We sell toys and small gadgets online under our own brand, and our customers ask for a palm-sized flyer for the living room. We need a small radio-controlled toy quadcopter with propeller guards; its handset and charger already exist.

1. Volume is 100,000 a year. The works cost, with battery but without handset and charger, should stay under US$9.
2. It leaves the carton ready to fly. It is at most 170 x 170 x 55 mm and 60 g.
3. It flies for 6 minutes on a charge. Full thrust is at least 1.6 times its weight.
4. Use is indoors and dry. When it drifts against a wall at 0.5 m/s, the blades must not touch the wall. A jammed propeller must shut down by itself.
5. It holds itself level with the sticks released.
6. It answers our 2.4 GHz handset at 15 m.
7. Our charger serves one 3.7 V lithium cell through a two-pole plug of 2.0 mm pitch. The customer changes the battery by hand.
8. The flier can tell front from tail at 10 m, also in a dim room.
9. Most returns will be crash damage. After a 1 m fall onto a wooden floor, no more than one replaceable unit may be lost. Our returns desk must change a motor with its support in ten minutes, with one small screwdriver and no soldering. Customers change propellers by hand.
10. It should look like a little spacecraft, with no electronics on show.
11. It must meet the EU and US radio rules, and the cell needs UN 38.3 papers, or parcel carriers will refuse it.
12. The maker is a general toy and electronics factory. It has moulding, a toolroom, presses, metal cutting, welding, painting, printing, anodising, circuit assembly and hand assembly, and it buys from the usual suppliers of motors, cells, fasteners, springs, textiles, foam and packaging.

## Design

**What six minutes asks of the rotors**

I plan for 53 g, so hover takes 0.52 N, or 0.13 N a rotor. At 0.25 N a rotor, full thrust is 1.0 N, 1.9 times the weight.

Ideal hover power goes with 1 / diameter, so I want large propellers. I choose 55 mm. At 14,900 rpm and an estimated 0.69 mN·m, each shaft takes 1,560 rad/s x 0.00069 = 1.1 W. A 45 mm propeller would need 55/45 = 1.22 times the ideal power.

Each guard is 64 mm across. With rotors 86 mm apart, the craft is 86 + 64 = 150 mm wide. Filling 170 mm, with guards and spacing each 10 mm larger, would lengthen the arms by 7 mm and make them 1.6 times softer.

**Motors that the price allows**

Brushless motors would last longer, but each needs a three-phase driver. The cost aim decides for brushed coreless motors, 7 x 20 mm, with one switch each. Two turn each way, so their torques cancel.

A motor that idles at 45,000 rpm on 3.7 V gives 3.7 / 4,712 = 0.79 mN·m per ampere. Hover therefore takes about 0.95 A with friction. Full throttle needs about 1.4 mN·m at 20,500 rpm, which with friction is about 1.95 A. That takes 1.7 V of back-EMF plus 1.95 V over 1 ohm, about 3.6 V, so only a well-charged cell gives full thrust.

There is no gear. The propeller pushes onto the 1 mm shaft, where three flats in its 4.2 mm deep bore grip. The motor's two bushes are the rotor's bearings. Propellers are moulded in PP, which bends in a knock, with rounded tips.

**Cell and current**

In hover a motor needs 1.22 V of back-EMF and 0.95 V over 1 ohm. With about 3.3 V at its leads under load, its switch is on for 2.17 / 3.3 = 66 % of the time, so the cell gives 4 x 0.95 x 0.66 = 2.5 A, or 2.6 A with the electronics. From 350 mAh, 80 % lasts 0.28 / 2.6 h = 6.5 minutes. A 240 mAh cell would last 4.4. The four motors take 7.8 A at full throttle; the cell gives 10.5 A, and the plug carries 9 A.

The cell slides in from the rear. A foam pad under it presses it against the frame, in front of a 0.6 mm lip. A latched door would add a moving piece and wouldn't follow a cell that swells. Pulling the plug is the off switch.

**Separate arms instead of one large moulding**

One moulding for frame, arms and guards would be the fewest pieces. But one cracked guard would then scrap the airframe, and a solid 3 mm ABS arm is about 26 times softer than an aluminium tube of that size.

So the arms are 6061 tube, 3 mm square with a 0.6 mm wall and 46 mm long: sawn, drilled, tumbled and anodised. The square keeps each motor upright. Full thrust bends the arm by 0.25 N x 42 mm = 10.5 N·mm where it enters the frame. Even if all of that reached the locking hole, 2.8 mm further in, its section modulus of about 2.5 mm³ would see 4.2 MPa. Even tripled at the hole's edge, that is far below the 97 MPa that 6061-T6 bears in fatigue, so crashes govern, not steady thrust.

The arm's pitch is less comfortable. Clamped at the frame, 42 mm from the rotor, it has a stiffness of 3 x 69,000 x 5.9 / 42³ = 16 N/mm. With 6.7 g at its end it rings at about 246 Hz, and somewhat lower in a plastic seat. The rotors hover at 248 Hz, so the arms may shake in hover. A 4 mm tube would ring higher, but adds about 1.2 g in all and larger seats at both ends. I keep 3 mm for now and isolate the gyro, but the arms' own shake stays open.

**One moulding at each rotor**

Motor holder, guard and foot could be three pieces. As one acetal moulding they need no joints, and at 400,000 a year the mould with three slides is well used. Acetal takes up very little water, so the motor's press seat keeps its size.

The motor goes in from below against a ledge that takes the thrust, and two barbs close under it. Three spokes carry a ring 4.8 mm high, 3.5 mm outside the blade tips. Its draft narrows it from 1.1 mm at the foot to 1.0 mm at the top.

A ring 1 mm wide and 2.4 mm high would be lighter, but I estimate that 2 N closes its gap. This absorbs ½ x 2 x 3.5 = 3.5 mJ, which the 60 g that the brief allows carry at 0.34 m/s. At 0.5 m/s they bring 7.5 mJ, so closing the gap must take 2 x 7.5 / 3.5 = 4.3 N. Stiffness goes with the height and with the cube of the width, so my ring, 1.05 mm wide on average, takes 2 x 4.8 / 2.4 x 1.05³ = 4.6 N. It absorbs 8.1 mJ, which 60 g carry at 0.52 m/s. I stay that slim because a mould is easily cut to thicken a ring, and hardly ever to thin one. The larger ring costs 0.7 g a pod, 3 g in all, and lowers the arm's pitch from 260 Hz to 260 x √(6/6.7) = 246 Hz, which is about hover speed.

**A frame that joins everything**

The centre frame is an ABS moulding with a 1.8 mm plate. Four holders take 9.8 mm of each arm, and ribs join them. Crush ribs in the seats take up the tube's tolerance. Below it hangs an ABS cradle for the cell, with four pegs that enter the arms and lock them. Its screws therefore secure five pieces.

**Keeping the gyro quiet**

Screwed to the frame, the board would feel the full shake. It floats on four foam pads, 6 mm cubes of about 0.06 MPa. Each gives 0.06 x 36 / 6 = 0.36 N/mm, so a 3.5 g board rings at about 100 Hz and gets about a fifth of the shake at 248 Hz. Two pins key it and four bosses stop it when a plug is pressed in, all with about 0.5 mm of play.

The board limits each motor to 2 A and stops all four 0.2 s after one stalls.

**Canopy and heading**

An egg-shaped ABS canopy, 40 x 48 mm at the rim, hides the board and lets radio through to a quarter-wave wire antenna of 31 mm. Two mock exhausts hold 3 mm lamps for the dim room. In daylight, orange propellers and red arms mark the front, black propellers and gold arms the rear.

**Leads and assembly**

Each motor's two 0.5 mm leads turn under the can, rise in a channel in the pod and run through the arm's 1.8 mm bore. The plug is 2.8 mm wide and can't follow, so its contacts are clicked in afterwards. It does pass through the frame's seat, ahead of the arm.

The order is:

1. Feed the leads through the pod and press in the motor. Slide on the arm, drive its lock screw and fit the plug.
2. Press the four arms into the frame, then screw on the cradle.
3. Stick down the pads and the board, which has its power lead and antenna already soldered.
4. Plug in the motors and the lamps, and screw on the canopy.
5. Check the directions of spin, push on the propellers and slide in the cell.

To change an arm, remove the cell, two canopy screws and four cradle screws, pull one plug and draw the arm out.

**Check against the brief**

- Works cost: not costed; pieces, moulds and labour must be priced at 100,000 a year before release. Brushed direct drive, the one-piece pod and the latch-free battery bay serve it. Factory: met, it can mould, cut, anodise and assemble all that isn't bought.
- Ready to fly: met, it leaves the line fully assembled; the customer only charges the cell and plugs it in.
- Size: met, 150 x 150 x 47 mm. Mass: not shown. About 53 g and 3.4 g for the larger cell leave 60 - 56.4 = 3.6 g for its cradle, wire, solder and the nose lamp, and 4 mm arms would take 1.2 g of that; the full sum must be made before release.
- Flight time: 6.5 minutes in hover by calculation, but missed in lively flight with only about 5.5, both at 53 g and shorter with wire and the nose lamp. At 60 g a hovering motor takes 1.07 A for 72 % of the time, so the cell gives 3.2 A with the electronics and lasts 0.28 / 3.2 h = 5.3 minutes, or about 4.5 in lively flight. For 6 it must hold 350 x 6 / 4.5 = 470 mAh. The price is about 3.4 g and a larger cradle; to be tested at the final mass.
- Thrust: 1.9 times the weight by calculation, on a charged cell, and 1.0 / 0.59 = 1.7 times at 60 g; to be tested.
- Wall at 0.5 m/s: not shown, because 0.52 m/s at 60 g rests on an estimate and the margin is small; to be tested, and if the blades touch, the ring must be thickened.
- Jammed propeller: to be tested.
- Level flight: to be tested, because the arms ring close to hover speed. If the gyro still feels too much, the arms must become 4 mm tube, with larger seats. That rings at about 246 x √(16.2 / 5.9) = 408 Hz, above the 342 Hz of full throttle.
- Radio at 15 m: to be tested.
- Charger: met, one 3.7 V cell with a 2.0 mm pitch plug. Battery change: met, by hand.
- Heading at 10 m: to be tested in daylight, missed in a dim room; the lamps show only from the rear. From the side a dim room shows no light at all, so the nose needs a lamp of another colour, and both colours must show from either side, clear of the raised rings. The price is one more lamp with its leads, and new places for the tail lamps, which sit too deep in the exhausts.
- Fall from 1 m: to be tested.
- Motor change: one screwdriver and no soldering, met; ten minutes, to be tested.
- Propeller change: a push fit that needs no tool; the force to pull it off by hand is to be tested.
- Look: missed in part; the canopy covers the board, but the motors show through the pods' windows, and the battery, its plug and its leads hang in view under the belly. A question to the buyer: may they stay in view, or are closed pods and a belly cover worth their cost and mass? Closed pods would also need another way to hold and cool the motors, because the windows let the barbs spring and the air in.
- Radio rules: to be tested. UN 38.3: to be tested; the cell's supplier must provide the papers.

One more weak spot: fingers. A ring 2.4 mm high would leave the blade tips mostly above its top edge, and hold off a wall, not a finger. At 4.8 mm it ends about 1 mm above the tips, but the rotor stays open above and below. A test at full throttle with a dummy finger must show whether a real one would be hurt from there; if so, the pod needs bars there too, which cost thrust, and those above must come off by hand to let the propeller be changed. The model that follows has neither the lamps that show from the side nor the larger cell, and it can't be released until both are in and the dummy finger comes out unharmed.

design.py (build123d, millimetres) builds the pieces and their assembly, and ends with product, the parts list, where each made piece names the folder of its shop programs. Its other words: bodies: what moves as one, the first standing still; joins: how the copies of a body hold; joints: a tree, each at 0 in the pose drawn; cables: drawn only; order: each copy with the way it comes from, and how far; show: about six seconds of the product at work; slack: loose by nature, but captive; yearly: how many are made in a year; spec: the ratings, loads, sizes and flows of such a product; drives: what moves each axis; balances: it walks, flies, swims or balances. Part 1 of 2:

FILE: design.py
"""The front is +y."""
import functools
import math

from build123d import *


# ---- layout
ROTOR_SPACING = 86
ROTOR_R = ROTOR_SPACING / math.sqrt(2)
CORNERS = {"front right": 45, "front left": 135, "rear left": 225, "rear right": 315}
BLADE_ANGLES = {"front right": 44.5, "front left": 29.5, "rear left": 102.5, "rear right": 78.5}
CLOCKWISE = ("front left", "rear right")
DRAFT, LEAST_DRAFT = 1, 0.6
LEAD_IN, ROOT_R = 0.3, 0.4
PRESS = 0.08  # by which the narrow flats or ribs of a moulded seat are tighter than the metal in it

# ---- arms
ARM, ARM_Z, ARM_CORNER = 3, 30, 0.3
ARM_WALL, ARM_LENGTH, ARM_CHAMFER = 0.6, 46, 0.15
LOCK_D, LOCK_AT, PEG_AT, LOCK_IN = 1.5, 3.2, 7, ARM_WALL  # holes in the underside, from the outer and the inner end, and how far a screw's point or a peg enters them
SEAT_PLAY, SEAT_CORNER, CRUSH_R, CRUSH_Y = 0.06, 0.25, 0.3, 0.95  # the seats' walls stand clear of the arm, and four crush ribs grip it

# ---- motor: the standard 0720 coreless can, with a 1 mm shaft
MOTOR_D, MOTOR_LENGTH, MOTOR_Z, MOTOR_EDGE = 7, 20, 12.5, 0.3
MOTOR_BOSS_D, MOTOR_BOSS_H, BUSH_D, BUSH_H = 3.4, 1, 2.2, 1.5
SHAFT_D, SHAFT_OUT = 1, 6.5
MOTOR_TOP = MOTOR_Z + MOTOR_LENGTH

# ---- pod, with its guard and foot
POD_D, LEDGE_T, LEDGE_HOLE_D = 8.6, 0.9, 3.8
MOTOR_SEAT_D, MOTOR_GRIP = 6.98, 4.5  # the seat is straight for this length and drafted below it
BARB, BARB_H = 0.25, 0.8  # two straight flats spring the sleeve on the can, and each ends in a barb under it
POD_BOTTOM, POD_TOP = MOTOR_Z - BARB_H, MOTOR_TOP + LEDGE_T
RIB_W, RIB_END, RIB_BLEND = 3.4, 6, 1.5
CHANNEL_W, CHANNEL_END, ARM_STOP, LEAD_EYE = 2, 5.2, 5.8, 1.6
WINDOW_H, WINDOW_Z = 2.3, (16.4, 21.9)
WINDOW_OUTLINE = [(1, 0), (6, 5), (-5.5, 5), (-3.8, 0)]  # one side's, from above: it runs from the foot's post round into the rib
SOCKET, SOCKET_END, SOCKET_CORNER, LOCK_BOSS_D = 4.8, 10.6, 0.4, 3
RING_D, RING_W, RING_H, RING_Z = 64.2, 1.1, 4.8, 36.5  # the ring ends 1 mm above the blade tips, and its width is that of its foot
SPOKES, SPOKE_W, SPOKE_BLEND = 3, 1.6, 1.5
SPOKE_Z, SPOKE_ROOT_H, SPOKE_TIP_H, SPOKE_LEVEL_R = 30.8, 2.4, 1.5, 7
FOOT_T = 1.6
FOOT_OUTLINE = [(3, 19.5), (4.1, 19.5), (9.4, 3.4), (10.1, 3.4), (10.1, 4.3), (11.3, 4.3), (11.3, 1.6), (9.7, 0), (7.8, 0), (4.6, 6.8), (3.7, 10.5), (3.7, POD_BOTTOM + 0.5), (3, POD_BOTTOM + 0.5)]
FOOT_HOLES = [[(4.9, 11), (6, 11), (6.8, 8.6), (5.3, 8.6)], [(5.3, 7.3), (7.2, 7.3), (8.1, 4.6), (6.6, 4.6)], [(7.4, 2.8), (9.4, 2.5), (9.8, 1.6), (9.3, 1), (8.3, 1)]]

# ---- propeller
PROP_D, PROP_Z = 55, 34.8
HUB_D, HUB_H, HUB_TAPER_H, HUB_TOP_R = 3.8, 6.4, 3.4, 0.6
PROP_BORE_D = 1.3  # three flats in it bite on the 1 mm motor shaft
PROP_BORE_DEPTH = MOTOR_TOP + SHAFT_OUT - PROP_Z
BLADE_Z, BLADE_TIP_R = 4.6, 1.6
BLADE_NOSE, BLADE_TAIL = 0.6, 0.3  # thickness behind the round leading edge and at the trailing edge; the run-out is short, so that it fills
# radius, width in plan, rise of the leading over the trailing edge, camber, thickness
BLADE_ROWS = [(0.8, 3, 1.3, 0.1, 1.3), (3, 4.4, 2.1, 0.2, 1.2), (6, 6.2, 3, 0.35, 1.1), (10, 7.5, 3.5, 0.5, 1.05), (14, 8.2, 3.4, 0.55, 1.05),
              (18, 8.1, 2.8, 0.55, 1), (23, 7, 1.9, 0.4, 0.95), (28, 5.3, 1.2, 0.25, 0.9)]

# ---- screws: 1.4 thread-forming, which their own friction in the plastic locks
SCREW_D, SCREW_LENGTH, LOCK_SCREW_LENGTH, SCREW_HEAD_D, SCREW_HEAD_H = 1.4, 6, 4, 2.7, 1.15
LOCK_X, LOCK_Z = -ARM_STOP - LOCK_AT, ARM_Z - ARM / 2 + LOCK_IN - LOCK_SCREW_LENGTH
PILOT_D, PILOT_DEPTH, CLEAR_D, BOSS_D = 1.1, 9.5, 1.6, 3.2

# ---- canopy
RIM_Z = 28.2
CANOPY_W, CANOPY_L, CANOPY_H, CANOPY_FULLNESS = 40, 48, 18.8, 1.1
CANOPY_WALL = 1.4
EXHAUST_X, EXHAUST_Z, EXHAUST_MOUTH_Y, EXHAUST_ROOT_Y = 8.5, 9.8, -25.2, -9
EXHAUST_D, EXHAUST_ROOT_D, EXHAUST_BLEND = 7.8, 10, 1.5
EXHAUST_BORE_D = 6  # leaves the thinnest lip that ABS fills
LAMP_Y, LAMP_WALL, LAMP_NICHE_W, LAMP_NICHE_TOP, BULKHEAD_Z = -18, 1.1, 4.4, 12.2, 5.6
VENT_X, VENT_W, VENTS = 1.6, 1.2, [(15.5, 5.1), (18.4, 4.1), (21.1, 3)]  # inner end, width, (y, length)
PANEL_LINE = [(12.2, 17.6), (8.5, 11.4), (6.8, 3.5), (6.6, -6), (8.2, -11.5)]  # a cross line joins each pair of inner points
TAIL_LINE = [(4.2, -16.4), (2.6, -19.4), (1.8, -21.8)]  # from there straight down to the rim
PANEL_LINE_W, PANEL_LINE_DEPTH = 0.5, 0.3
TAIL_HOLE_D, TAIL_HOLE_Z = 1, 4.8
NOTCH_PLAY = 0.2
CANOPY_BOSS_X, CANOPY_BOSS_SINK, RIB_T = 15.8, 0.3, 1

# ---- centre frame
PLATE_T, PLATE_W, PLATE_L, PLATE_FRONT, PLATE_REAR = 1.8, 37.2, 45.2, 17, -20
FRAME_Z = RIM_Z - PLATE_T
ARM_START = ROTOR_R - ARM_STOP - ARM_LENGTH
HOLDER_W, HOLDER_ROOF, HOLDER_END, HOLDER_BACK, HOLDER_CORNER = 7, 1.8, 18.8, 1.2, 1.2
CRADLE_SCREW_X, CRADLE_SCREW_Y = 13.4, 6.5
FRAME_RIB_AT, FRAME_RIB_T, FRAME_RIB_H = 12.6, 1.8, 4.8
PEG_D, PEG_R = LOCK_D - 0.2, ARM_START + PEG_AT
GRIP_Y, GRIP_D, GRIP_THROAT, GRIP_WALL = 19.2, 1.1, 0.9, 1.4  # the two keyholes that anchor the power leads

# ---- cradle for an 852030 pouch cell, which is 32 long with its protection board
CELL_W, CELL_L, CELL_T, CELL_EDGE, CELL_PLAY = 20, 32, 8.5, 1.5, 0.5
CELL_PAD_W, CELL_PAD_L, CELL_PAD_T = 14, 8, 3
CELL_PAD_GAP = 0.7 * CELL_PAD_T  # the foam is squeezed by 30 %, and by 58 % under a cell that has swollen by a tenth; it is drawn at its free thickness
CRADLE_WALL, FLOOR_REAR, FLOOR_FRONT, FLANGE_X, FLANGE_HALF, STOP_H = 1.2, -6.5, 5, 15.6, 12.5, 2.8
BAY_H, BAY_X, BAY_FRONT, BAY_CHAMFER = CELL_T + CELL_PAD_GAP, CELL_W / 2 + CELL_PLAY, CELL_L / 2, 1.8
BAY_MOUTH, FLARE, FLARE_L, RAMP_H = -15, 1.5, 3, 0.8
LIP_W, LIP_L, LIP_H = 12, 3, 0.6  # a detent under the frame, behind the cell

# ---- board, which floats on four foam pads
BOARD_W, BOARD_L, BOARD_T, BOARD_CORNER, BOARD_Z = 26, 32, 0.8, 4.5, 35
BOARD_TOP = BOARD_Z + BOARD_T
PAD, PAD_T, PAD_CORNER, PAD_AT = 6, 6, 1, 8.4  # soft polyurethane, 0.06 MPa: the board's 3.5 g ring at 100 Hz and get a fifth of the rotors' 248 Hz
PAD_SEAT_H = BOARD_Z - PAD_T - RIM_Z
BOARD_FLOAT, PIN_D, PIN_X, PIN_TOP = 0.5, 1.2, -3.5, 37.5  # the gap to the four stops under the board and to the two pins that key it
POWER_PADS, ANTENNA_PAD, POWER_HOLE_D, ANTENNA_HOLE_D = [(1.4, 12), (4, 12)], (0, -11.7), 1.2, 0.6

# ---- sockets on the board and their keyed plugs: Pico-EZmate, 1.2 mm pitch, pressed in from above
HEADER_PITCH, HEADER_L, HEADER_H, HEADER_WALL, HEADER_FLOOR = 1.2, 4.5, 1.6, 0.7, 0.3
MOTOR_HEADER_X, MOTOR_HEADER_Y, LAMP_HEADER = 10.4, 10, (-9.8, 0.5)
WIRE_D, WIRE_X, WIRE_Z = 0.5, HEADER_L / 2 - HEADER_WALL, BOARD_TOP + (HEADER_FLOOR + HEADER_H) / 2

# ---- two-pole power connector, 2.0 mm pitch, which hangs on its leads under the belly
POLE_PITCH, POLE_D = 2, 1
PLUG_W, PLUG_H, PLUG_L, PLUG_IN, RIDGE, RIDGE_L = 4.4, 3, 11, 4.5, 0.6, 0.8
JACK_WALL, JACK_L, JACK_Y, JACK_Z = 0.8, 9, -6, 9
SLEEVE_L, SLEEVE_LAP, SLEEVE_WALL, LEAD_D = 9.5, 3, 0.2, 1.2

# ---- lamp: a 3 mm (T-1) LED
LAMP_D, LAMP_FLANGE_D, LAMP_FLANGE_H, LAMP_H, LAMP_LEGS, LAMP_PITCH = 3, 3.8, 1, 5.15, 4, 2.5

UP = (Align.CENTER, Align.CENTER, Align.MIN)
DOWN = (Align.CENTER, Align.CENTER, Align.MAX)


def arm_seat(mouth, floor, eye_length, plug_way=False):
    """The seat of a 3 mm square arm along x at z = 0, from its chamfered mouth to its floor. A crush rib in each side centres the arm, and two under it lift it against the roof.
    The eye in the floor is narrower than the arm's bore, and keeps the leads off its edge; with plug_way its lower half is as wide as the seat, and the motor's plug slides through."""
    way, crest = math.copysign(1, floor - mouth), (ARM - PRESS) / 2 + CRUSH_R
    with BuildPart() as seat:
        with BuildSketch(Plane.YZ.offset(mouth)):
            with Locations((0, -SEAT_PLAY / 2)):
                RectangleRounded(ARM + 2 * SEAT_PLAY, ARM + SEAT_PLAY, SEAT_CORNER)
            with Locations((crest, 0), (-crest, 0), (CRUSH_Y, -crest), (-CRUSH_Y, -crest)):
                Circle(CRUSH_R, mode=Mode.SUBTRACT)
        extrude(amount=floor - mouth + way * eye_length)
        with BuildSketch(Plane.YZ.offset(floor)):
            Rectangle(2 * ARM, 2 * ARM, align=(Align.CENTER, Align.MIN if plug_way else Align.CENTER))
            RectangleRounded(LEAD_EYE, LEAD_EYE, ROOT_R, mode=Mode.SUBTRACT)
        extrude(amount=way * eye_length, mode=Mode.SUBTRACT)
        for x, side in ((mouth, ARM + 2 * LEAD_IN), (mouth + way * 1.5 * LEAD_IN, ARM - LEAD_IN)):
            with BuildSketch(Plane.YZ.offset(x)):
                RectangleRounded(side, side, SEAT_CORNER)
        loft(ruled=True)
    return seat.part


def make_arm():
    """The inner end is x = 0."""
    with BuildPart() as arm:
        with BuildSketch(Plane.YZ):
            RectangleRounded(ARM, ARM, ARM_CORNER)
            Rectangle(ARM - 2 * ARM_WALL, ARM - 2 * ARM_WALL, mode=Mode.SUBTRACT)
        extrude(amount=ARM_LENGTH)
        chamfer([edge for end in arm.faces().filter_by(Plane.YZ) for edge in end.outer_wire().edges()], ARM_CHAMFER)
        with Locations((PEG_AT, 0, 0), (ARM_LENGTH - LOCK_AT, 0, 0)):
            Cylinder(LOCK_D / 2, ARM, align=DOWN, mode=Mode.SUBTRACT)
    return arm.part


def spoke_underside():
    """The curve under the spokes, from the pod's wall up to the ring."""
    return Edge.make_tangent_arc((POD_D / 2 - 0.5, SPOKE_Z), (1, 0), (RING_D / 2 - RING_W, RING_Z))


def pod_room():
    """The motor's seat, open below, between the ledge that takes the thrust and two barbs; and the channel for the leads, whose sloping roof turns them into the arm's socket.
    The barbs' 45 degree faces let go when a 3 mm tube, slipped over the shaft, presses on the can's boss."""
    seat, seat_z, flat, eye_top = MOTOR_SEAT_D / 2, MOTOR_TOP - MOTOR_GRIP, (MOTOR_D - PRESS) / 2, ARM_Z + LEAD_EYE / 2
    mouth = seat + (seat_z - POD_BOTTOM) * math.tan(math.radians(LEAST_DRAFT))
    side = [(mouth + LEAD_IN, POD_BOTTOM), (flat - BARB, MOTOR_Z - 0.2), (flat - BARB, MOTOR_Z), (flat, MOTOR_Z + BARB), (flat, WINDOW_Z[1] - 0.5), (mouth, WINDOW_Z[1] + 0.5), (mouth, POD_TOP)]
    with BuildPart() as channel:
        with BuildSketch(Plane.XY.offset(POD_BOTTOM)):
            with Locations((-CHANNEL_END, 0)):
                Rectangle(CHANNEL_END, CHANNEL_W, align=(Align.MIN, Align.CENTER))
        extrude(amount=POD_TOP - POD_BOTTOM, taper=LEAST_DRAFT)
        split(bisect_by=Plane((-CHANNEL_END, 0, eye_top + 0.2), z_dir=(1, 0, 1)), keep=Keep.BOTTOM)
    with BuildPart() as room:
        with BuildSketch(Plane.XZ.rotated((0, 0, 180))):
            Polygon((0, POD_BOTTOM), (mouth + LEAD_IN / 2, POD_BOTTOM), (mouth, POD_BOTTOM + LEAD_IN / 2), (seat, seat_z), (seat, MOTOR_TOP),
                    (LEDGE_HOLE_D / 2, MOTOR_TOP), (LEDGE_HOLE_D / 2, POD_TOP), (0, POD_TOP), align=None)
        revolve(axis=Axis.Z)
        with BuildSketch(Plane.YZ):
            Polygon(*side, *[(-y, z) for y, z in side[::-1]], align=None)
        extrude(amount=POD_D, both=True, mode=Mode.INTERSECT)
        add(channel.part)
    return room.part


@functools.cache
def make_pod():
    """Motor pod, guard and foot in one moulding. The arm comes from -x."""
    ring_in, ring_mid, ring_out = RING_D / 2 - RING_W, (RING_D - RING_W) / 2, RING_D / 2
    with BuildPart() as pod:
        # a dish, of which three spokes and their blends into the ring are kept
        with BuildSketch(Plane.XZ.rotated((0, 0, 180))):
            with BuildLine():
                add(spoke_underside())
                TangentArc((SPOKE_LEVEL_R, SPOKE_Z + SPOKE_ROOT_H), (ring_mid, RING_Z + SPOKE_TIP_H), tangent=(1, 0))
                Polyline((POD_D / 2 - 0.5, SPOKE_Z), (POD_D / 2 - 0.5, SPOKE_Z + SPOKE_ROOT_H), (SPOKE_LEVEL_R, SPOKE_Z + SPOKE_ROOT_H))
                Polyline((ring_in, RING_Z), (ring_mid, RING_Z), (ring_mid, RING_Z + SPOKE_TIP_H))
            make_face()
        revolve(axis=Axis.Z)
        with BuildSketch() as gaps:
            Circle(ring_in + 0.1)
            with PolarLocations(0, SPOKES):
                Rectangle(ring_out, SPOKE_W, align=(Align.MIN, Align.CENTER), mode=Mode.SUBTRACT)
            fillet([v for v in gaps.vertices() if math.hypot(v.X, v.Y) > POD_D], SPOKE_BLEND)
        extrude(amount=RING_Z + RING_H, mode=Mode.SUBTRACT)
        with BuildSketch(Plane.XZ.rotated((0, 0, 180))) as ring:
            with Locations((ring_mid, RING_Z)):
                Trapezoid(RING_W, RING_H, 90 - LEAST_DRAFT, align=(Align.CENTER, Align.MIN))
            fillet(ring.vertices().group_by(Axis.Y)[-1], 0.35 * RING_W)
        revolve(axis=Axis.Z)
        # sleeve, with the channel's rib on the arm's side; it widens downward with its bore's draft, for an even wall
        with BuildSketch(Plane.XY.offset(POD_TOP)) as sleeve:
            RectangleRounded(RIB_END, RIB_W, 1, align=(Align.MAX, Align.CENTER))
            Circle(POD_D / 2)
            fillet([v for v in sleeve.vertices() if -POD_D / 2 < v.X < 0], RIB_BLEND)
        extrude(amount=POD_BOTTOM - POD_TOP, taper=-LEAST_DRAFT)
        with BuildSketch(Plane.XY.offset(ARM_Z)):
            RectangleRounded(SOCKET_END, SOCKET, SOCKET_CORNER, align=(Align.MAX, Align.CENTER))
        extrude(amount=SOCKET / 2, both=True)
        # under the socket, the boss of the screw that locks the arm
        with Locations((LOCK_X, 0, LOCK_Z)):
            Cylinder(LOCK_BOSS_D / 2, ARM_Z - LOCK_Z, align=UP)
            Cylinder(PILOT_D / 2, ARM_Z - LOCK_Z, align=UP, mode=Mode.SUBTRACT)
        # ladder foot with a turned-up toe
        with BuildSketch(Plane.XZ) as foot:
            Polygon(*FOOT_OUTLINE[::-1], align=None)
            fillet([v for v in foot.vertices() if v.Y < 2], 1.5)
            fillet([v for v in foot.vertices() if v.Y > 4 and v.X > 10], 0.4)
            for hole in FOOT_HOLES:
                Polygon(*hole[::-1], align=None, mode=Mode.SUBTRACT)
            fillet([v for wire in foot.face().inner_wires() for v in wire.vertices()], 0.3)
        extrude(amount=FOOT_T / 2, both=True)
        with BuildSketch(*[Plane.XY.offset(z) for z in WINDOW_Z]):
            Polygon(*WINDOW_OUTLINE, *[(x, -y) for x, y in WINDOW_OUTLINE[-2:0:-1]], align=None)
        extrude(amount=WINDOW_H / 2, both=True, mode=Mode.SUBTRACT)
        add(pod_room(), mode=Mode.SUBTRACT)
        with Locations((0, 0, ARM_Z)):
            add(arm_seat(-SOCKET_END, -ARM_STOP, 1), mode=Mode.SUBTRACT)
    return pod.part


def camber_line(row, hand, reach=1):
    """The blade's mean line at one row, a parabola from the trailing to the leading edge."""
    r, width, rise, camber, _ = row
    point = lambda t: Vector(r, hand * t * width / 2, BLADE_Z + t * rise / 2 + camber * (1 - t * t) - camber / 2)
    first, last = point(-reach), point(reach)
    return Edge.make_bezier(first, 2 * point(0) - (first + last) / 2, last)


def blade_section(row, hand):
    """An aerofoil on the mean line: a round nose, the row's thickness at two fifths of the chord, and a thin tail."""
    mean, thickness = camber_line(row, hand), row[4]
    stations = [(0, BLADE_TAIL), (0.12, 0.72 * thickness), (0.3, 0.95 * thickness), (0.6, thickness), (0.85, 0.92 * thickness), (0.97, BLADE_NOSE)]
    upper, lower = (Edge.make_spline([mean @ t + Vector(0, 0, side * thick / 2) for t, thick in stations], parameters=[t for t, _ in stations]) for side in (1, -1))
    return Face(Wire([upper, Edge.make_three_point_arc(upper @ 1, mean @ 1, lower @ 1), lower, Edge.make_line(lower @ 0, upper @ 0)]))


@functools.cache
def make_propeller(hand):
    """hand 1 lifts when it turns anticlockwise seen from above, -1 clockwise."""
    with BuildPart() as blade:
        loft([blade_section(row, hand) for row in BLADE_ROWS])
        with BuildSketch() as tip:
            Polygon(*[(PROP_D / 2 - back, side * (BLADE_ROWS[-1][1] / 2 - 0.2 + flare)) for back, flare, side in ((PROP_D / 2, 10, -1), (0, 0, -1), (0, 0, 1), (PROP_D / 2, 10, 1))], align=None)
            fillet(tip.vertices().group_by(Axis.X)[-1], BLADE_TIP_R)
        extrude(amount=2 * HUB_H, mode=Mode.INTERSECT)
    with BuildPart() as propeller:
        with BuildSketch(Plane.XZ) as hub:
            Polygon((0, 0), (HUB_D / 2 - 0.2, 0), (HUB_D / 2, HUB_TAPER_H), (HUB_D / 2, HUB_H), (0, HUB_H), align=None)
            fillet(hub.vertices().group_by(Axis.Y)[-1].sort_by(Axis.X)[-1], HUB_TOP_R)
        revolve(axis=Axis.Z)
        with PolarLocations(0, 2):
            add(blade.part)
        with BuildSketch():
            Circle(PROP_BORE_D / 2)
            RegularPolygon((SHAFT_D - PRESS) / 2, 3, major_radius=False, mode=Mode.INTERSECT)
        extrude(amount=PROP_BORE_DEPTH, mode=Mode.SUBTRACT)
        Cone(SHAFT_D / 2 + LEAD_IN, SHAFT_D / 2 - LEAD_IN, 2 * LEAD_IN, align=UP, mode=Mode.SUBTRACT)
    return propeller.part


def make_propeller_cw():
    return make_propeller(-1)


def make_propeller_ccw():
    return make_propeller(1)


@functools.cache
def dome(inset=0):
    """The canopy's egg on z = 0, or the same drawn in by inset all round."""
    half, high = CANOPY_W / 2 - inset, CANOPY_H - inset
    with BuildPart() as egg:
        with BuildSketch(Plane.XZ.rotated((0, 0, 160))):
            with BuildLine():
                Bezier((half, 0), (half - high * math.tan(math.radians(DRAFT)), high), (0, high), weights=[1, CANOPY_FULLNESS, 1])
                Polyline((0, high), (0, 0), (half, 0))
            make_face()
        revolve(axis=Axis.Z)
        scale(by=(1, (CANOPY_L / 2 - inset) / half, 1), about=(0, 0, 0))
    return egg.part


def exhaust_planes(y):
    """On the two exhausts' axes at y, looking forward."""
    return [Plane((side * EXHAUST_X, y, EXHAUST_Z), x_dir=(0, 0, -1), z_dir=(0, 1, 0)) for side in (1, -1)]


def lamp_blocks(y0, y1, width, bottom, top, taper):
    """Behind each exhaust, a drafted block from y0 to y1."""
    with BuildPart() as both:
        with BuildSketch(Plane.XY.offset(bottom)):
            with Locations((EXHAUST_X, y0), (-EXHAUST_X, y0)):
                Rectangle(width, y1 - y0, align=(Align.CENTER, Align.MIN))
        extrude(amount=top - bottom, taper=taper)
    return both.part


def vents():
    with BuildPart() as slots:
        with BuildSketch(Plane.XY.offset(CANOPY_H)):
            for y, length in VENTS:
                with Locations((VENT_X + length / 2, y), (-VENT_X - length / 2, y)):
                    RectangleRounded(length + 0.1, VENT_W + 0.1, 0.5)
        extrude(amount=2 - CANOPY_H, taper=LEAST_DRAFT)
    return slots.part


def exhaust_bores():
    """The two mouths, each with the lamp's seat at its bottom, and the pinhole in the tail."""
    depth = LAMP_Y - LAMP_WALL - EXHAUST_MOUTH_Y
    with BuildPart() as bores:
        with Locations(*exhaust_planes(EXHAUST_MOUTH_Y)):
            Cone(EXHAUST_BORE_D / 2, EXHAUST_BORE_D / 2 - depth * math.tan(math.radians(DRAFT)), depth, align=UP)
            Cylinder(LAMP_D / 2 + 0.05, depth + LAMP_WALL + 0.1, align=UP)
        with Locations(Plane((0, EXHAUST_MOUTH_Y, TAIL_HOLE_Z), z_dir=(0, 1, 0))):
            Cylinder(TAIL_HOLE_D / 2, 3.6, align=UP)
    return bores.part


def arm_notches():
    with BuildPart() as notches:
        with BuildSketch():
            with PolarLocations(ARM_START + 10, 4, 45):
                Rectangle(8, ARM + 2 * NOTCH_PLAY + 0.2)
        extrude(amount=ARM_Z + ARM / 2 + NOTCH_PLAY - RIM_Z, taper=2 * DRAFT)
    return notches.part


@functools.cache
def make_canopy():
    """The rim lies on z = 0."""
    with BuildPart() as grooves:
        with BuildSketch():
            with BuildLine():
                Spline(*PANEL_LINE)
                Spline(*TAIL_LINE, tangents=[(-1, -1), (0, -1)])
                Line(TAIL_LINE[-1], (TAIL_LINE[-1][0], -CANOPY_L / 2 - 1))
            trace(line_width=PANEL_LINE_W)
            mirror(about=Plane.YZ)
            for x, y in PANEL_LINE[1:-1]:
                with Locations((0, y)):
                    Rectangle(2 * x, PANEL_LINE_W)
        extrude(amount=CANOPY_H + 1)
        add(dome(PANEL_LINE_DEPTH), mode=Mode.SUBTRACT)
    with BuildPart() as room:
        add(dome(CANOPY_WALL))
        # a bulkhead behind each exhaust, with a niche for the lamp
        add(lamp_blocks(EXHAUST_MOUTH_Y, LAMP_Y - 0.05, EXHAUST_D + 0.4, BULKHEAD_Z, CANOPY_H, -LEAST_DRAFT), mode=Mode.SUBTRACT)
        add(lamp_blocks(LAMP_Y - 0.05, EXHAUST_ROOT_Y, LAMP_NICHE_W, BULKHEAD_Z, LAMP_NICHE_TOP, LEAST_DRAFT))
        # two screw bosses, each tied to the wall by a rib
        with BuildSketch():
            with Locations((CANOPY_BOSS_X, 0), (-CANOPY_BOSS_X, 0)):
                Circle(BOSS_D / 2)
            with PolarLocations(CANOPY_BOSS_X + 2.5, 2):
                Rectangle(5, RIB_T)
        extrude(amount=CANOPY_H, taper=-LEAST_DRAFT, mode=Mode.SUBTRACT)
    with BuildPart() as canopy:
        add(dome())
        with Locations(*exhaust_planes(EXHAUST_MOUTH_Y)):
            Cone(EXHAUST_D / 2, EXHAUST_ROOT_D / 2, EXHAUST_ROOT_Y - EXHAUST_MOUTH_Y, align=UP)
        fillet([e for e in canopy.edges(Select.LAST) if e.geom_type == GeomType.BSPLINE and e.center().Y < EXHAUST_ROOT_Y and e.center().Z > 1], EXHAUST_BLEND)
        add(grooves.part, mode=Mode.SUBTRACT)
        add(room.part, mode=Mode.SUBTRACT)
        add(exhaust_bores(), mode=Mode.SUBTRACT)
        add(arm_notches(), mode=Mode.SUBTRACT)
        add(vents(), mode=Mode.SUBTRACT)
        with Locations((CANOPY_BOSS_X, 0, -CANOPY_BOSS_SINK), (-CANOPY_BOSS_X, 0, -CANOPY_BOSS_SINK)):
            Cylinder(BOSS_D / 2 - 0.1, CANOPY_BOSS_SINK, align=UP)
            Cone(PILOT_D / 2 + 0.02, PILOT_D / 2 - 0.08, PILOT_DEPTH, align=UP, mode=Mode.SUBTRACT)
    return canopy.part


CRADLE_SCREWS = [(sx * CRADLE_SCREW_X, sy * CRADLE_SCREW_Y) for sx in (1, -1) for sy in (1, -1)]
BOARD_PINS = [(PIN_X, FRAME_RIB_AT), (PIN_X, -FRAME_RIB_AT)]
BOARD_HOLES = [(BOARD_PINS, PIN_D + 2 * BOARD_FLOAT), (POWER_PADS, POWER_HOLE_D), ([ANTENNA_PAD], ANTENNA_HOLE_D)]


@functools.cache
def make_frame():
    """The underside lies on z = 0."""
    arm_z, slope, stop_h = ARM_Z - FRAME_Z, math.tan(math.radians(DRAFT)), BOARD_Z - BOARD_FLOAT - RIM_Z
    (grip_left, _), (grip_right, _) = POWER_PADS
    with BuildPart() as holder:
        with BuildSketch(Plane.XY.offset(PLATE_T)):
            with Locations((ARM_START - HOLDER_BACK, 0)):
                RectangleRounded(HOLDER_END - ARM_START + HOLDER_BACK, HOLDER_W, HOLDER_CORNER, align=(Align.MIN, Align.CENTER))
        extrude(amount=arm_z + ARM / 2 + HOLDER_ROOF - PLATE_T, taper=DRAFT)
        with Locations((0, 0, arm_z)):
            add(arm_seat(HOLDER_END, ARM_START, HOLDER_BACK, plug_way=True), mode=Mode.SUBTRACT)
    with BuildPart() as frame:
        with BuildSketch():
            with Locations((0, PLATE_REAR)):
                Rectangle(PLATE_L, PLATE_FRONT - PLATE_REAR, align=(Align.CENTER, Align.MIN))
            # a nose with two keyholes, which pinch the power leads and keep a pull off the board
            with Locations(((grip_left + grip_right) / 2, PLATE_FRONT)):
                RectangleRounded(grip_right - grip_left + GRIP_D + 2 * GRIP_WALL, 2 * (GRIP_Y + GRIP_WALL - PLATE_FRONT), 2 * ROOT_R)
            with Locations((grip_left, GRIP_Y), (grip_right, GRIP_Y)):
                Circle(GRIP_D / 2, mode=Mode.SUBTRACT)
                Rectangle(GRIP_THROAT, 2 * GRIP_WALL, align=(Align.CENTER, Align.MIN), mode=Mode.SUBTRACT)
            Ellipse(PLATE_W / 2, PLATE_L / 2, mode=Mode.INTERSECT)
        extrude(amount=PLATE_T)
        # four ribs carry the arms' bending from holder to holder
        with BuildSketch(Plane.XY.offset(PLATE_T)):
            with PolarLocations(FRAME_RIB_AT, 4):
                Rectangle(FRAME_RIB_T, 2 * FRAME_RIB_AT - HOLDER_W - 0.2)
        extrude(amount=FRAME_RIB_H, taper=LEAST_DRAFT)
        with PolarLocations(0, 4, 45):
            add(holder.part)
        # the bosses of the cradle's screws end just under the board, and stop it when a plug is pressed in
        with Locations(*[(x, y, PLATE_T) for x, y in CRADLE_SCREWS]):
            Cone(BOSS_D / 2 + stop_h * slope, BOSS_D / 2, stop_h, align=UP)
            with Locations((0, 0, -PLATE_T)):
                Cylinder(PILOT_D / 2, stop_h + PLATE_T, align=UP, mode=Mode.SUBTRACT)
        with Locations(*[(x, y, PLATE_T + FRAME_RIB_H) for x, y in BOARD_PINS]):
            Cone(PIN_D / 2 + 0.1, PIN_D / 2 - 0.1, PIN_TOP - RIM_Z - FRAME_RIB_H, align=UP)
        # the foam lifts the cell in front of this lip, and gives when a hand pushes or draws it over the slopes
        with BuildSketch(Plane.YZ):
            with Locations((CELL_EDGE / 2 - CELL_L / 2, 0)):
                Polygon((-LIP_L, 0), (-2 * LIP_H, -LIP_H), (-0.8 * LIP_H, -LIP_H), (0, 0), align=None)
        extrude(amount=LIP_W / 2, both=True)
        # the seats of the board's pads
        with BuildSketch(Plane.XY.offset(PLATE_T)):
            with PolarLocations(PAD_AT + PAD_CORNER / 2, 4):
                RectangleRounded(PAD + PAD_CORNER, PAD, PAD_CORNER)
        extrude(amount=PAD_SEAT_H, taper=DRAFT)
        with PolarLocations(PEG_R, 4, 45):
            Cylinder(LOCK_D / 2, arm_z, align=UP, mode=Mode.SUBTRACT)
        with Locations(*CRADLE_SCREWS):
            Cone(SCREW_D / 2, PILOT_D / 2, LEAD_IN, align=UP, mode=Mode.SUBTRACT)
        with Locations((CANOPY_BOSS_X, 0, PLATE_T), (-CANOPY_BOSS_X, 0, PLATE_T)):
            CounterBoreHole(CLEAR_D / 2, BOSS_D / 2, CANOPY_BOSS_SINK, PLATE_T)
    return frame.part


def bay(wall=0, rear=BAY_MOUTH - 1):
    """The cell's room, down from z = 0, with a flared mouth at the rear and a dished floor; or the same with a wall round it."""
    half, front, flare = BAY_X + wall, BAY_FRONT + wall, FLARE * (BAY_MOUTH + FLARE_L - rear) / FLARE_L
    side = [(half + flare, rear), (half, BAY_MOUTH + FLARE_L), (half, front)]
    with BuildPart() as room:
        with BuildSketch() as plan:
            Polygon(*side, *[(-x, y) for x, y in side[::-1]], align=None)
            fillet(plan.vertices().group_by(Axis.Y)[-1], ROOT_R + wall)
        extrude(amount=-BAY_H - wall, taper=LEAST_DRAFT)
        for way in (1, -1):
            corner = Vector(way * (BAY_X - BAY_CHAMFER), 0, -BAY_H) + wall * Vector(way, 0, -1).normalized()
            split(bisect_by=Plane(corner, z_dir=(way, 0, -1)), keep=Keep.BOTTOM)
    return room.part


@functools.cache
def make_cradle():
    """Hangs under the frame, whose underside is z = 0. The cell slides in from the rear up to the front wall, and a foam pad on the floor holds it against the frame.
    Its rear third is bare at both sides and below, for the fingers that draw it out."""
    deep, front, knee = BAY_H + CRADLE_WALL, BAY_FRONT + CRADLE_WALL, BAY_H - BAY_CHAMFER - 0.5
    with BuildPart() as cradle:
        add(bay(CRADLE_WALL, BAY_MOUTH))
        # the walls rise toward both ends
        with BuildSketch(Plane.YZ):
            Polygon((BAY_MOUTH - 1, 0), (BAY_MOUTH - 1, -STOP_H), (FLOOR_REAR - 4, -STOP_H), (FLOOR_REAR, -knee), (FLOOR_REAR, -deep),
                    (FLOOR_FRONT, -deep), (FLOOR_FRONT, -knee), (BAY_FRONT - 4, -STOP_H), (front + 1, -STOP_H), (front + 1, 0), align=None)
        extrude(amount=FLANGE_X, both=True, mode=Mode.INTERSECT)
        with BuildSketch():
            RectangleRounded(2 * FLANGE_X, 2 * FLANGE_HALF, 2)
            with Locations((CANOPY_BOSS_X, 0), (-CANOPY_BOSS_X, 0)):
                Circle(SCREW_HEAD_D / 2 + 0.6, mode=Mode.SUBTRACT)
            with Locations(*CRADLE_SCREWS):
                Circle(CLEAR_D / 2, mode=Mode.SUBTRACT)
        extrude(amount=-CRADLE_WALL)
        # four pegs pass through the frame into the arms, and lock them
        with PolarLocations(PEG_R, 4, 45):
            Cone(PEG_D / 2, PEG_D / 2 - 0.05, ARM_Z - ARM / 2 + LOCK_IN - FRAME_Z, align=UP)
        add(bay(), mode=Mode.SUBTRACT)
        # a ramp lifts the cell's nose onto the pad, and shields the pad's edge
        with BuildSketch(Plane.YZ):
            with Locations((0, -BAY_H)):
                Polygon((FLOOR_REAR, 0), (-CELL_PAD_L / 2, 0), (-CELL_PAD_L / 2, RAMP_H), (-CELL_PAD_L / 2 - 0.6, RAMP_H), align=None)
        extrude(amount=CELL_PAD_W / 2, both=True)
    return cradle.part


def make_board():
    with BuildPart() as board:
        with BuildSketch():
            RectangleRounded(BOARD_W, BOARD_L, BOARD_CORNER)
            for spots, d in BOARD_HOLES:
                with Locations(*spots):
                    Circle(d / 2, mode=Mode.SUBTRACT)
        extrude(amount=BOARD_T)
    return board.part


def make_pad(width=PAD, length=PAD, thickness=PAD_T):
    with BuildPart() as pad:
        with BuildSketch():
            RectangleRounded(width, length, PAD_CORNER)
        extrude(amount=thickness)
    return pad.part


def make_cell_pad():
    return make_pad(CELL_PAD_W, CELL_PAD_L, CELL_PAD_T)


def turned(*profile):
    with BuildPart() as part:
        with BuildSketch(Plane.XZ):
            Polygon(*profile, align=None)
        revolve(axis=Axis.Z)
    return part.part


def make_motor_case():
    # end cap, can, bearing tube with a sintered bush at each end, and the hollow magnet on the tube
    r, top, bush, boss, tube = MOTOR_D / 2, MOTOR_LENGTH, SHAFT_D / 2 + 0.02, MOTOR_BOSS_D / 2, BUSH_D / 2
    return turned((0, 0), (r - MOTOR_EDGE, 0), (r, MOTOR_EDGE), (r, top - MOTOR_EDGE), (r - MOTOR_EDGE, top), (boss, top), (boss, top + MOTOR_BOSS_H), (tube, top + MOTOR_BOSS_H),
                  (tube, top + BUSH_H), (bush, top + BUSH_H), (bush, top - 1.5), (0.7, top - 1.5), (0.7, 6.5), (bush, 6.5), (bush, 5), (tube, 5), (tube, 6),
                  (2.4, 6), (2.4, top - 2), (tube, top - 2), (tube, top - 0.4), (r - 0.35, top - 0.4), (r - 0.35, 2.2), (0.85, 2.2), (0.85, 1), (0, 1))


def make_motor_rotor():
    # commutator, hub, cup winding and shaft
    r, tip = SHAFT_D / 2, MOTOR_LENGTH + SHAFT_OUT
    return turned((0, 1.05), (0.75, 1.05), (0.75, 3.4), (3, 3.4), (3, MOTOR_LENGTH - 1.5), (2.55, MOTOR_LENGTH - 1.5), (2.55, 4.6), (0.9, 4.6), (0.9, 4.95), (r, 4.95),
                  (r, tip - 0.15), (r - 0.15, tip), (0, tip))


def make_screw(length=SCREW_LENGTH):
    r, head = SCREW_D / 2, SCREW_HEAD_D / 2
    with BuildPart() as screw:
        add(turned((0, -length), (0.15, -length), (r, 0.8 * SCREW_D - length), (r, 0), (head, 0), (head, 0.65), (0.7 * head, SCREW_HEAD_H), (0, SCREW_HEAD_H)))
        with BuildSketch(Plane.XY.offset(SCREW_HEAD_H)):
            Rectangle(1.5, 0.35)
            Rectangle(0.35, 1.5)
        extrude(amount=-0.6, mode=Mode.SUBTRACT)
    return screw.part


def make_lock_screw():
    return make_screw(LOCK_SCREW_LENGTH)


def make_lamp():
    with BuildPart() as lamp:
        Cylinder(LAMP_D / 2, LAMP_H, align=UP)
        fillet(lamp.edges().sort_by(Axis.Z)[-1], LAMP_D / 2 - 0.05)
        Cylinder(LAMP_FLANGE_D / 2, LAMP_FLANGE_H, align=UP)
        with GridLocations(LAMP_PITCH, 1, 2, 1):
            Box(0.5, 0.5, LAMP_LEGS, align=DOWN)
    return lamp.part


def make_cell():
    with BuildPart() as cell:
        Box(CELL_W, CELL_L, CELL_T, align=UP)
        fillet(cell.edges(), CELL_EDGE)
    return cell.part


def plug_section(grow=0):
    """Across the plug, whose two chamfers key it."""
    with BuildSketch() as section:
        Rectangle(PLUG_W + 2 * grow, PLUG_H + 2 * grow)
        chamfer(section.vertices().group_by(Axis.Y)[0], 0.6)
    return section.sketch


def make_socket():
    """Mouth at y = 0, looking to the rear."""
    with BuildPart() as socket:
        Box(PLUG_W + 2 * JACK_WALL, JACK_L, PLUG_H + 2 * JACK_WALL, align=(Align.CENTER, Align.MIN, Align.CENTER))
        extrude(Plane.XZ * plug_section(-PRESS / 4), -PLUG_IN, mode=Mode.SUBTRACT)
        with BuildSketch(Plane.XZ.offset(-PLUG_IN)):
            with GridLocations(POLE_PITCH, 1, 2, 1):
                Circle(POLE_D / 2)
        extrude(amount=PLUG_IN - 1)
    return socket.part


def make_plug():
    """Nose at y = 0. The fingers pull on the ridge in front of the sleeve."""
    with BuildPart() as plug:
        extrude(Plane.XZ * plug_section(), PLUG_L)
        chamfer(plug.faces().sort_by(Axis.Y)[-1].edges(), LEAD_IN)
        extrude(Plane.XZ.offset(PLUG_L - SLEEVE_LAP) * plug_section(RIDGE), -RIDGE_L)
        with BuildSketch(Plane.XZ):
            with GridLocations(POLE_PITCH, 1, 2, 1):
                Circle(POLE_D / 2)
        extrude(amount=PLUG_IN - 0.5, mode=Mode.SUBTRACT)
    return plug.part


def make_sleeve():
    """Shrunk over the plug's tail, which ends at y = 0, and onto the two leads."""
    with BuildPart() as sleeve:
        for wall, mode in ((SLEEVE_WALL, Mode.ADD), (-PRESS / 4, Mode.SUBTRACT)):
            with BuildSketch(mode=Mode.PRIVATE) as end:
                Rectangle(LEAD_D + 2 * wall + 0.3, 2 * LEAD_D + 2 * wall + 0.3)
                chamfer(end.vertices().group_by(Axis.Y)[0], 0.3)
            sections = [Plane.XZ.offset(-SLEEVE_LAP) * plug_section(wall), Plane.XZ * plug_section(wall), Plane.XZ.offset(SLEEVE_L - SLEEVE_LAP) * end.sketch]
            loft(sections, ruled=True, mode=mode)
    return sleeve.part


def lead_plug_plan(poles, grow=0):
    """A lead's plug from above, with its wires toward +x. One cut corner keys it."""
    with BuildSketch() as plan:
        Rectangle(HEADER_L - 2 * HEADER_WALL + 2 * grow, poles * HEADER_PITCH + 0.4 + 2 * grow)
        chamfer(plan.vertices().group_by(Axis.X)[0].sort_by(Axis.Y)[0], 0.5)
    return plan.sketch


def make_header(poles=2):
    with BuildPart() as header:
        Box(HEADER_L, poles * HEADER_PITCH + 0.4 + 2 * HEADER_WALL, HEADER_H, align=UP)
        extrude(Plane.XY.offset(HEADER_FLOOR) * lead_plug_plan(poles, -PRESS / 4), HEADER_H, mode=Mode.SUBTRACT)
        with GridLocations(1, HEADER_PITCH, 1, poles), Locations((0, 0, WIRE_Z - BOARD_TOP - 0.3)):
            Box(HEADER_L, WIRE_D + 0.1, HEADER_H, align=(Align.MIN, Align.CENTER, Align.MIN), mode=Mode.SUBTRACT)
    return header.part


def make_lead_plug(poles=2):
    with BuildPart() as plug:
        extrude(Plane.XY.offset(HEADER_FLOOR) * lead_plug_plan(poles), HEADER_H - HEADER_FLOOR)
        chamfer(plug.faces().sort_by(Axis.Z)[0].edges(), 0.2)
    return plug.part


def make_lamp_header():
    return make_header(4)


def make_lamp_plug():
    return make_lead_plug(4)


def at_rotor(corner, z=0):
    return Rot(0, 0, CORNERS[corner]) * Pos(ROTOR_R, 0, z)


def at_propeller(corner):
    return at_rotor(corner, PROP_Z) * Rot(0, 0, BLADE_ANGLES[corner] - CORNERS[corner])


def at_arm(corner):
    return Rot(0, 0, CORNERS[corner]) * Pos(ARM_START, 0, ARM_Z)


def at_header(corner):
    """A motor's socket, whose wires leave over the nearer side of the board."""
    side, end = (1 if "right" in corner else -1), (1 if "front" in corner else -1)
    return Pos(side * MOTOR_HEADER_X, end * MOTOR_HEADER_Y, BOARD_TOP) * Rot(0, 0, 90 - 90 * side)


def cable(d, colour, *points):
    """Each point is a place and a direction, and its body if that isn't the airframe."""
    return {"d": d, "finish": f"{colour} plastic", "through": [[*(body or ["airframe"]), list(at), list(way)] for at, way, *body in points]}


def motor_leads(corner):
    """Under the end cap, up the pod's channel and through the arm; then back over the holder and round the board's edge to the plug, 20 mm that hang free.
    The first colour is plus. The trade's code: red and blue on a clockwise motor, white and black on an anticlockwise one."""
    colours, leads = ("red", "blue") if corner in CLOCKWISE else ("white", "black"), []
    turn = lambda *v: Vector(*v).rotate(Axis.Z, CORNERS[corner])
    channel, back, bend = ROTOR_R - (CHANNEL_END + MOTOR_D / 2) / 2 + 0.3, ARM_START - HOLDER_BACK, 1.85
    header, out, over = at_header(corner).position, (1 if "right" in corner else -1), ARM_Z + 2 * bend
    edge, loop = MOTOR_HEADER_X + HEADER_L / 2, (WIRE_Z - over) / 2
    for side, colour in zip((-1, 1), colours):
        y, pin = side * 0.3, header.Y + out * side * HEADER_PITCH / 2
        in_arm = [((channel + 2 * bend, y, MOTOR_Z), (0, 0, -1)), ((channel + bend, y, MOTOR_Z - bend), (-1, 0, 0)), ((channel, y, MOTOR_Z), (0, 0, 1)),
                  ((channel, y, ARM_Z - bend), (0, 0, 1)), ((channel - bend, y, ARM_Z), (-1, 0, 0)), ((back, y, ARM_Z), (-1, 0, 0)),
                  ((back - bend, y, ARM_Z + bend), (0, 0, 1)), ((back, y, over), (1, 0, 0)), ((back + 3, y, over), (1, 0, 0))]
        to_plug = [((out * edge, pin, over), (out, 0, 0)), ((out * (edge + loop), pin, over + loop), (0, 0, 1)), ((out * edge, pin, WIRE_Z), (-out, 0, 0)),
                   ((header.X + out * WIRE_X, pin, WIRE_Z), (-out, 0, 0))]
        leads.append(cable(WIRE_D, colour, *[(turn(*at), turn(*to)) for at, to in in_arm], *to_plug))
    return leads


def lamp_leads():
    """From the four legs to the one plug, with 30 mm that let the canopy be lifted and the plug be reached. The inner legs are the anodes."""
    y, z, bend, leads = LAMP_Y + LAMP_FLANGE_H + LAMP_LEGS, RIM_Z + EXHAUST_Z, 3, []
    outer, inner = EXHAUST_X + LAMP_PITCH / 2, EXHAUST_X - LAMP_PITCH / 2
    for n, (x, colour) in enumerate(((-outer, "black"), (-inner, "red"), (inner, "red"), (outer, "black"))):
        pin = LAMP_HEADER[1] + (n - 1.5) * HEADER_PITCH
        if x < 0:
            cross, high = y + 2 * bend - n * HEADER_PITCH, z + 0.5
            way = [((x + bend, cross, high), (1, 0, 0)), ((1, cross, high), (1, 0, 0)), ((1 + (pin - cross) / 2, (pin + cross) / 2, high), (0, 1, 0)), ((1, pin, high), (-1, 0, 0))]
        else:
            way = [((x, pin - bend, z + 0.5), (0, 1, 0)), ((x - bend, pin, z + 0.5), (-1, 0, 0))]
        leads.append(cable(WIRE_D, colour, ((x, y, z), (0, 1, 0)), *way, ((-2, pin, z), (-1, 0, -0.2)), *[((LAMP_HEADER[0] + out, pin, WIRE_Z), (-1, 0, 0)) for out in (HEADER_L / 2, WIRE_X)]))
    return leads


def power_leads():
    """The cell's lead loops out under the tail to the plug. The socket hangs on its own lead, which runs forward under the cell, up through the frame's keyholes and over into the board."""
    cell_z, tail = FRAME_Z - CELL_T / 2, JACK_Y + PLUG_IN - PLUG_L
    neck, half = tail - SLEEVE_L + SLEEVE_LAP, LEAD_D / 2
    leads = [cable(LEAD_D, "red", ((8.2, -CELL_L / 2, cell_z), (0.3, -1, -0.1)), ((11.1, -22.5, 19.5), (0.1, -1, -0.7)), ((7, -26.2, 13), (-1, -0.1, -0.7)),
                   ((0, neck, JACK_Z + half), (-0.1, 1, 0), "connector"), ((POLE_PITCH / 2, tail, JACK_Z), (0, 1, 0), "connector")),
             cable(LEAD_D, "black", ((6.8, -CELL_L / 2, cell_z), (0.3, -1, -0.1)), ((9.2, -22, 19), (0, -1, -0.8)), ((4.7, -26, 11), (-1, 0, -0.8)),
                   ((0, neck, JACK_Z - half), (-0.1, 1, 0), "connector"), ((-POLE_PITCH / 2, tail, JACK_Z), (0, 1, 0), "connector"))]
    for colour, pole, (x, y) in zip(("black", "red"), (-1, 1), POWER_PADS):
        bend, sweep = (GRIP_Y - y) / 2, 10
        leads.append(cable(LEAD_D, colour, ((pole * POLE_PITCH / 2, JACK_Y + JACK_L, JACK_Z), (0, 1, 0), "connector"), ((pole * POLE_PITCH / 2, GRIP_Y - sweep, JACK_Z), (0, 1, 0)),
                           ((x, GRIP_Y, JACK_Z + sweep + 3), (0, 0, 1)), ((x, GRIP_Y, BOARD_TOP), (0, 0, 1)), ((x, y + bend, BOARD_TOP + bend), (0, -1, 0)), ((x, y, BOARD_TOP), (0, 0, -1))))
    return leads


def antenna():
    """A quarter wave, 31 mm, arched under the canopy."""
    x, y = ANTENNA_PAD
    return cable(WIRE_D, "white", ((x, y, BOARD_TOP), (0, 0, 1)), ((x, y + 7, 43), (0, 1, 0.3)), ((x - 1, y + 26, 40), (0, 1, -0.5)))

if __name__ == "__main__":
    arm, pod, case, rotor, screw, lamp = make_arm(), make_pod(), make_motor_case(), make_motor_rotor(), make_screw(), make_lamp()
    cw, ccw, lock_screw, pad, header, lead_plug = make_propeller_cw(), make_propeller_ccw(), make_lock_screw(), make_pad(), make_header(), make_lead_plug()
    assembly = Compound(children=[
        Pos(0, 0, FRAME_Z) * make_frame(),  # Centre frame-1
        Pos(0, 0, RIM_Z) * make_canopy(),  # Canopy-1
        Pos(0, 0, FRAME_Z) * make_cradle(),  # Battery cradle-1
        *[at_arm(corner) * arm for corner in CORNERS if "front" in corner],  # Front arm
        *[at_arm(corner) * arm for corner in CORNERS if "rear" in corner],  # Rear arm
        *[at_rotor(corner) * pod for corner in CORNERS],  # Motor pod
        *[at_rotor(corner) * Pos(LOCK_X, 0, LOCK_Z) * Rot(180, 0, 0) * lock_screw for corner in CORNERS],  # Lock screw
        *[at_rotor(corner, MOTOR_Z) * case for corner in CORNERS if corner in CLOCKWISE],  # Motor case CW
        *[at_rotor(corner, MOTOR_Z) * rotor for corner in CORNERS if corner in CLOCKWISE],  # Motor rotor CW
        *[at_rotor(corner, MOTOR_Z) * case for corner in CORNERS if corner not in CLOCKWISE],  # Motor case CCW
        *[at_rotor(corner, MOTOR_Z) * rotor for corner in CORNERS if corner not in CLOCKWISE],  # Motor rotor CCW
        at_propeller("front right") * ccw,  # Front propeller CCW-1
        at_propeller("front left") * cw,  # Front propeller CW-1
        at_propeller("rear left") * ccw,  # Rear propeller CCW-1
        at_propeller("rear right") * cw,  # Rear propeller CW-1
        Pos(0, 0, BOARD_Z) * make_board(),  # Flight board-1
        *[Pos(0, 0, BOARD_Z - PAD_T) * place * pad for place in PolarLocations(PAD_AT, 4)],  # Board pad
        *[at_header(corner) * header for corner in CORNERS],  # Motor socket
        *[at_header(corner) * lead_plug for corner in CORNERS],  # Motor plug
        Pos(*LAMP_HEADER, BOARD_TOP) * make_lamp_header(),  # Lamp socket-1
        Pos(*LAMP_HEADER, BOARD_TOP) * make_lamp_plug(),  # Lamp plug-1
        *[Pos(x, y, FRAME_Z - CRADLE_WALL) * Rot(180, 0, 0) * screw for x, y in CRADLE_SCREWS],  # Screw
        *[Pos(side * CANOPY_BOSS_X, 0, FRAME_Z) * Rot(180, 0, 0) * screw for side in (1, -1)],  # Screw
        *[Pos(side * EXHAUST_X, LAMP_Y + LAMP_FLANGE_H, RIM_Z + EXHAUST_Z) * Rot(90, 0, 0) * lamp for side in (1, -1)],  # Tail lamp
        Pos(0, 0, FRAME_Z - CELL_T) * make_cell(),  # Battery-1
        Pos(0, 0, FRAME_Z - BAY_H) * make_cell_pad(),  # Cell pad-1
        Pos(0, JACK_Y, JACK_Z) * make_socket(),  # Power socket-1
        Pos(0, JACK_Y + PLUG_IN, JACK_Z) * make_plug(),  # Battery plug-1
        Pos(0, JACK_Y + PLUG_IN - PLUG_L, JACK_Z) * make_sleeve(),  # Shrink sleeve-1
    ])

ARMS = ["Front arm-1", "Front arm-2", "Rear arm-1", "Rear arm-2"]
MOTORS = ["CCW-1", "CW-1", "CCW-2", "CW-2"]
PROPELLERS = ["Front propeller CCW-1", "Front propeller CW-1", "Rear propeller CCW-1", "Rear propeller CW-1"]
ROTORS = list(zip(range(1, 5), CORNERS, ARMS, MOTORS, PROPELLERS))
PADS = [f"Board pad-{n}" for n in range(1, 5)]
HEADERS = [*[f"Motor socket-{n}" for n in range(1, 5)], "Lamp socket-1"]
LEAD_PLUGS = [name.replace("socket", "plug") for name in HEADERS]
MOTOR_CW = "coreless DC motor 0720, 3.7 V 2 A, 45000 rpm, clockwise, with red (plus) and blue leads"
MOTOR_CCW = "coreless DC motor 0720, 3.7 V 2 A, 45000 rpm, anticlockwise, with white (plus) and black leads"
outward = lambda corner, way=1: list(Vector(way, 0, 0).rotate(Axis.Z, CORNERS[corner]))
spin = lambda turns: {f"{corner} rotor": 360 * turns for corner in CORNERS}

product = {
    "name": "SLH toy quadcopter with propeller guards",
    "yearly": 100000,
    "pieces": {
        "Centre frame": {"folder": "centre_frame", "material": "ABS", "finish": "black plastic"},
        "Canopy": {"folder": "canopy", "material": "ABS", "finish": "black plastic"},
        "Battery cradle": {"folder": "battery_cradle", "material": "ABS", "finish": "black plastic"},
        "Front arm": {"folder": "arm", "material": "aluminium 6061-T6", "finish": "#c8325f anodised aluminium"},
        "Rear arm": {"folder": "arm", "material": "aluminium 6061-T6", "finish": "#cf9232 anodised aluminium"},
        "Motor pod": {"folder": "motor_pod", "material": "acetal (POM)", "finish": "black plastic"},
        "Front propeller CW": {"folder": "propeller_cw", "material": "PP", "finish": "#ff9a50 plastic"},
        "Front propeller CCW": {"folder": "propeller_ccw", "material": "PP", "finish": "#ff9a50 plastic"},
        "Rear propeller CW": {"folder": "propeller_cw", "material": "PP", "finish": "black plastic"},
        "Rear propeller CCW": {"folder": "propeller_ccw", "material": "PP", "finish": "black plastic"},
        "Flight board": {"folder": "flight_board", "material": "FR4", "finish": "green plastic"},
        "Board pad": {"folder": "board_pad", "material": "foam", "finish": "black foam"},
        "Cell pad": {"folder": "cell_pad", "material": "foam", "finish": "black foam"},
        "Motor case CW": {"bought": MOTOR_CW, "material": "steel", "finish": "nickel", "grams": 3},
        "Motor case CCW": {"bought": MOTOR_CCW, "material": "steel", "finish": "nickel", "grams": 3},
        "Motor rotor CW": {"bought": MOTOR_CW, "material": "steel", "finish": "steel", "grams": 0.5},
        "Motor rotor CCW": {"bought": MOTOR_CCW, "material": "steel", "finish": "steel", "grams": 0.5},
        "Motor socket": {"bought": "Pico-EZmate board socket, two poles, 1.2 mm pitch, 2.5 A", "material": "PA6", "finish": "black plastic", "grams": 0.03},
        "Motor plug": {"bought": "Pico-EZmate keyed plug, two poles, 1.2 mm pitch, 2.5 A", "material": "PA6", "finish": "white plastic", "grams": 0.02},
        "Lamp socket": {"bought": "Pico-EZmate board socket, four poles, 1.2 mm pitch", "material": "PA6", "finish": "black plastic", "grams": 0.05},
        "Lamp plug": {"bought": "Pico-EZmate keyed plug, four poles, 1.2 mm pitch", "material": "PA6", "finish": "white plastic", "grams": 0.04},
        "Screw": {"bought": "TAPPING 1.4x6"},
        "Lock screw": {"bought": "TAPPING 1.4x4", "finish": "blackened steel"},
        "Tail lamp": {"bought": "LED 3", "finish": "clear"},
        "Battery": {"bought": "LiPo pouch cell 852030, 3.7 V 350 mAh 30C, 32 long with its protection board, with lead", "finish": "aluminium", "grams": 10},
        "Power socket": {"bought": "two-pole socket, 2.0 mm pitch, 9 A, with leads", "material": "PA6", "finish": "white plastic", "grams": 0.7},
        "Battery plug": {"bought": "two-pole plug, 2.0 mm pitch, 9 A", "material": "PA6", "finish": "white plastic", "grams": 0.2},
        "Shrink sleeve": {"bought": "heat-shrink sleeve 5 mm", "material": "LDPE", "finish": "black plastic", "grams": 0.05},
    },
    "bodies": {"airframe": ["Centre frame-1"], **{f"{corner} propeller": [f"Motor rotor {motor}", propeller] for _, corner, _, motor, propeller in ROTORS},
               "connector": ["Power socket-1", "Battery plug-1", "Shrink sleeve-1"]},
    "joins": [
        *[[arm, "Centre frame-1", "press"] for arm in ARMS],  # on the crush ribs; a peg of the cradle locks each
        *[[arm, f"Motor pod-{n}", "press"] for n, _, arm, *_ in ROTORS],  # on the crush ribs; the lock screw's point stands in the arm's hole
        *[[f"Motor case {motor}", f"Motor pod-{n}", "press"] for n, _, _, motor, _ in ROTORS],  # past the two barbs, up to the ledge
        *[[f"Motor rotor {motor}", propeller, "press"] for *_, motor, propeller in ROTORS],  # with a finger under the motor
        ["Tail lamp-1", "Canopy-1", "glue"], ["Tail lamp-2", "Canopy-1", "glue"],
        *[[pad, other, "glue"] for pad in PADS for other in ("Centre frame-1", "Flight board-1")],  # by their two self-adhesive faces; nothing hard touches the board
        *[[header, "Flight board-1", "solder"] for header in HEADERS],
        *[[plug, header, "press"] for plug, header in zip(LEAD_PLUGS, HEADERS)],  # held by its friction lock
        ["Cell pad-1", "Battery cradle-1", "glue"],  # by its self-adhesive face; it presses the cell against the frame with about 6 N
        ["Battery plug-1", "Power socket-1", "press"],  # plugged in by hand, and held by its sprung contacts
        ["Shrink sleeve-1", "Battery plug-1", "press"],  # shrunk on with heat
    ],
    # each axis points the way that its propeller turns to lift
    "joints": [*[{"name": f"{corner} rotor", "type": "hinge", "on": "airframe", "moves": f"{corner} propeller", "at": list(at_rotor(corner, POD_TOP).position),
                  "axis": [0, 0, -1 if corner in CLOCKWISE else 1]} for corner in CORNERS],
               # the mated plug and socket hang on their leads
               {"name": "power lead", "type": "ball", "on": "airframe", "moves": "connector", "at": [0, JACK_Y + JACK_L, JACK_Z], "axis": [0, 1, 0], "slack": True}],
    # direct drive. Hover: 14900 rpm and 0.69 mN m. Full throttle on a charged cell: 20500 rpm, 1.4 mN m and 25 gf a rotor, 1.9 times the weight in all
    "drives": [{"joint": f"{corner} rotor", "by": [f"Motor case {motor}", f"Motor rotor {motor}"], "rated": 0.0008, "peak": 0.0014, "speed": 20500 * 6} for _, corner, _, motor, _ in ROTORS],
    "balances": True,
    # VBAT: the cell, 3.7 V and 10.5 A at most, by the 9 A plug and socket to J1 and the 8 A fuse F1. Pulling the plug is the stop; there is no switch, brake, encoder or fan.
    # +3V0: regulator U4, 3.0 V and 250 mA, for the controller U1, the gyro and accelerometer U2 and the radio U3, whose antenna is on J6.
    # Motors, 0.95 A in hover and 1.95 A at full throttle, on 5 A switches: front right Q1 and J2, front left Q2 and J3, rear left Q3 and J4, rear right Q4 and J5, by the leads in the arms.
    # A jammed motor (1 ohm) would take 3.7 A. U1 reads each one's current on its shunt, R13 to R16, holds it to 2 A, also at the start, and stops all four 0.2 s after one stalls.
    # The switches run at 188 kHz, fast enough for the windings' current to go on through D1 to D4. In hover they are on for 66 % of the time, the cell gives 2.6 A, and 80 % of it lasts 6.5 minutes.
    # Tail lamps, 7 mA each: Q5 and J7.
    "cables": [*[lead for corner in CORNERS for lead in motor_leads(corner)], *power_leads(), *lamp_leads(), antenna()],
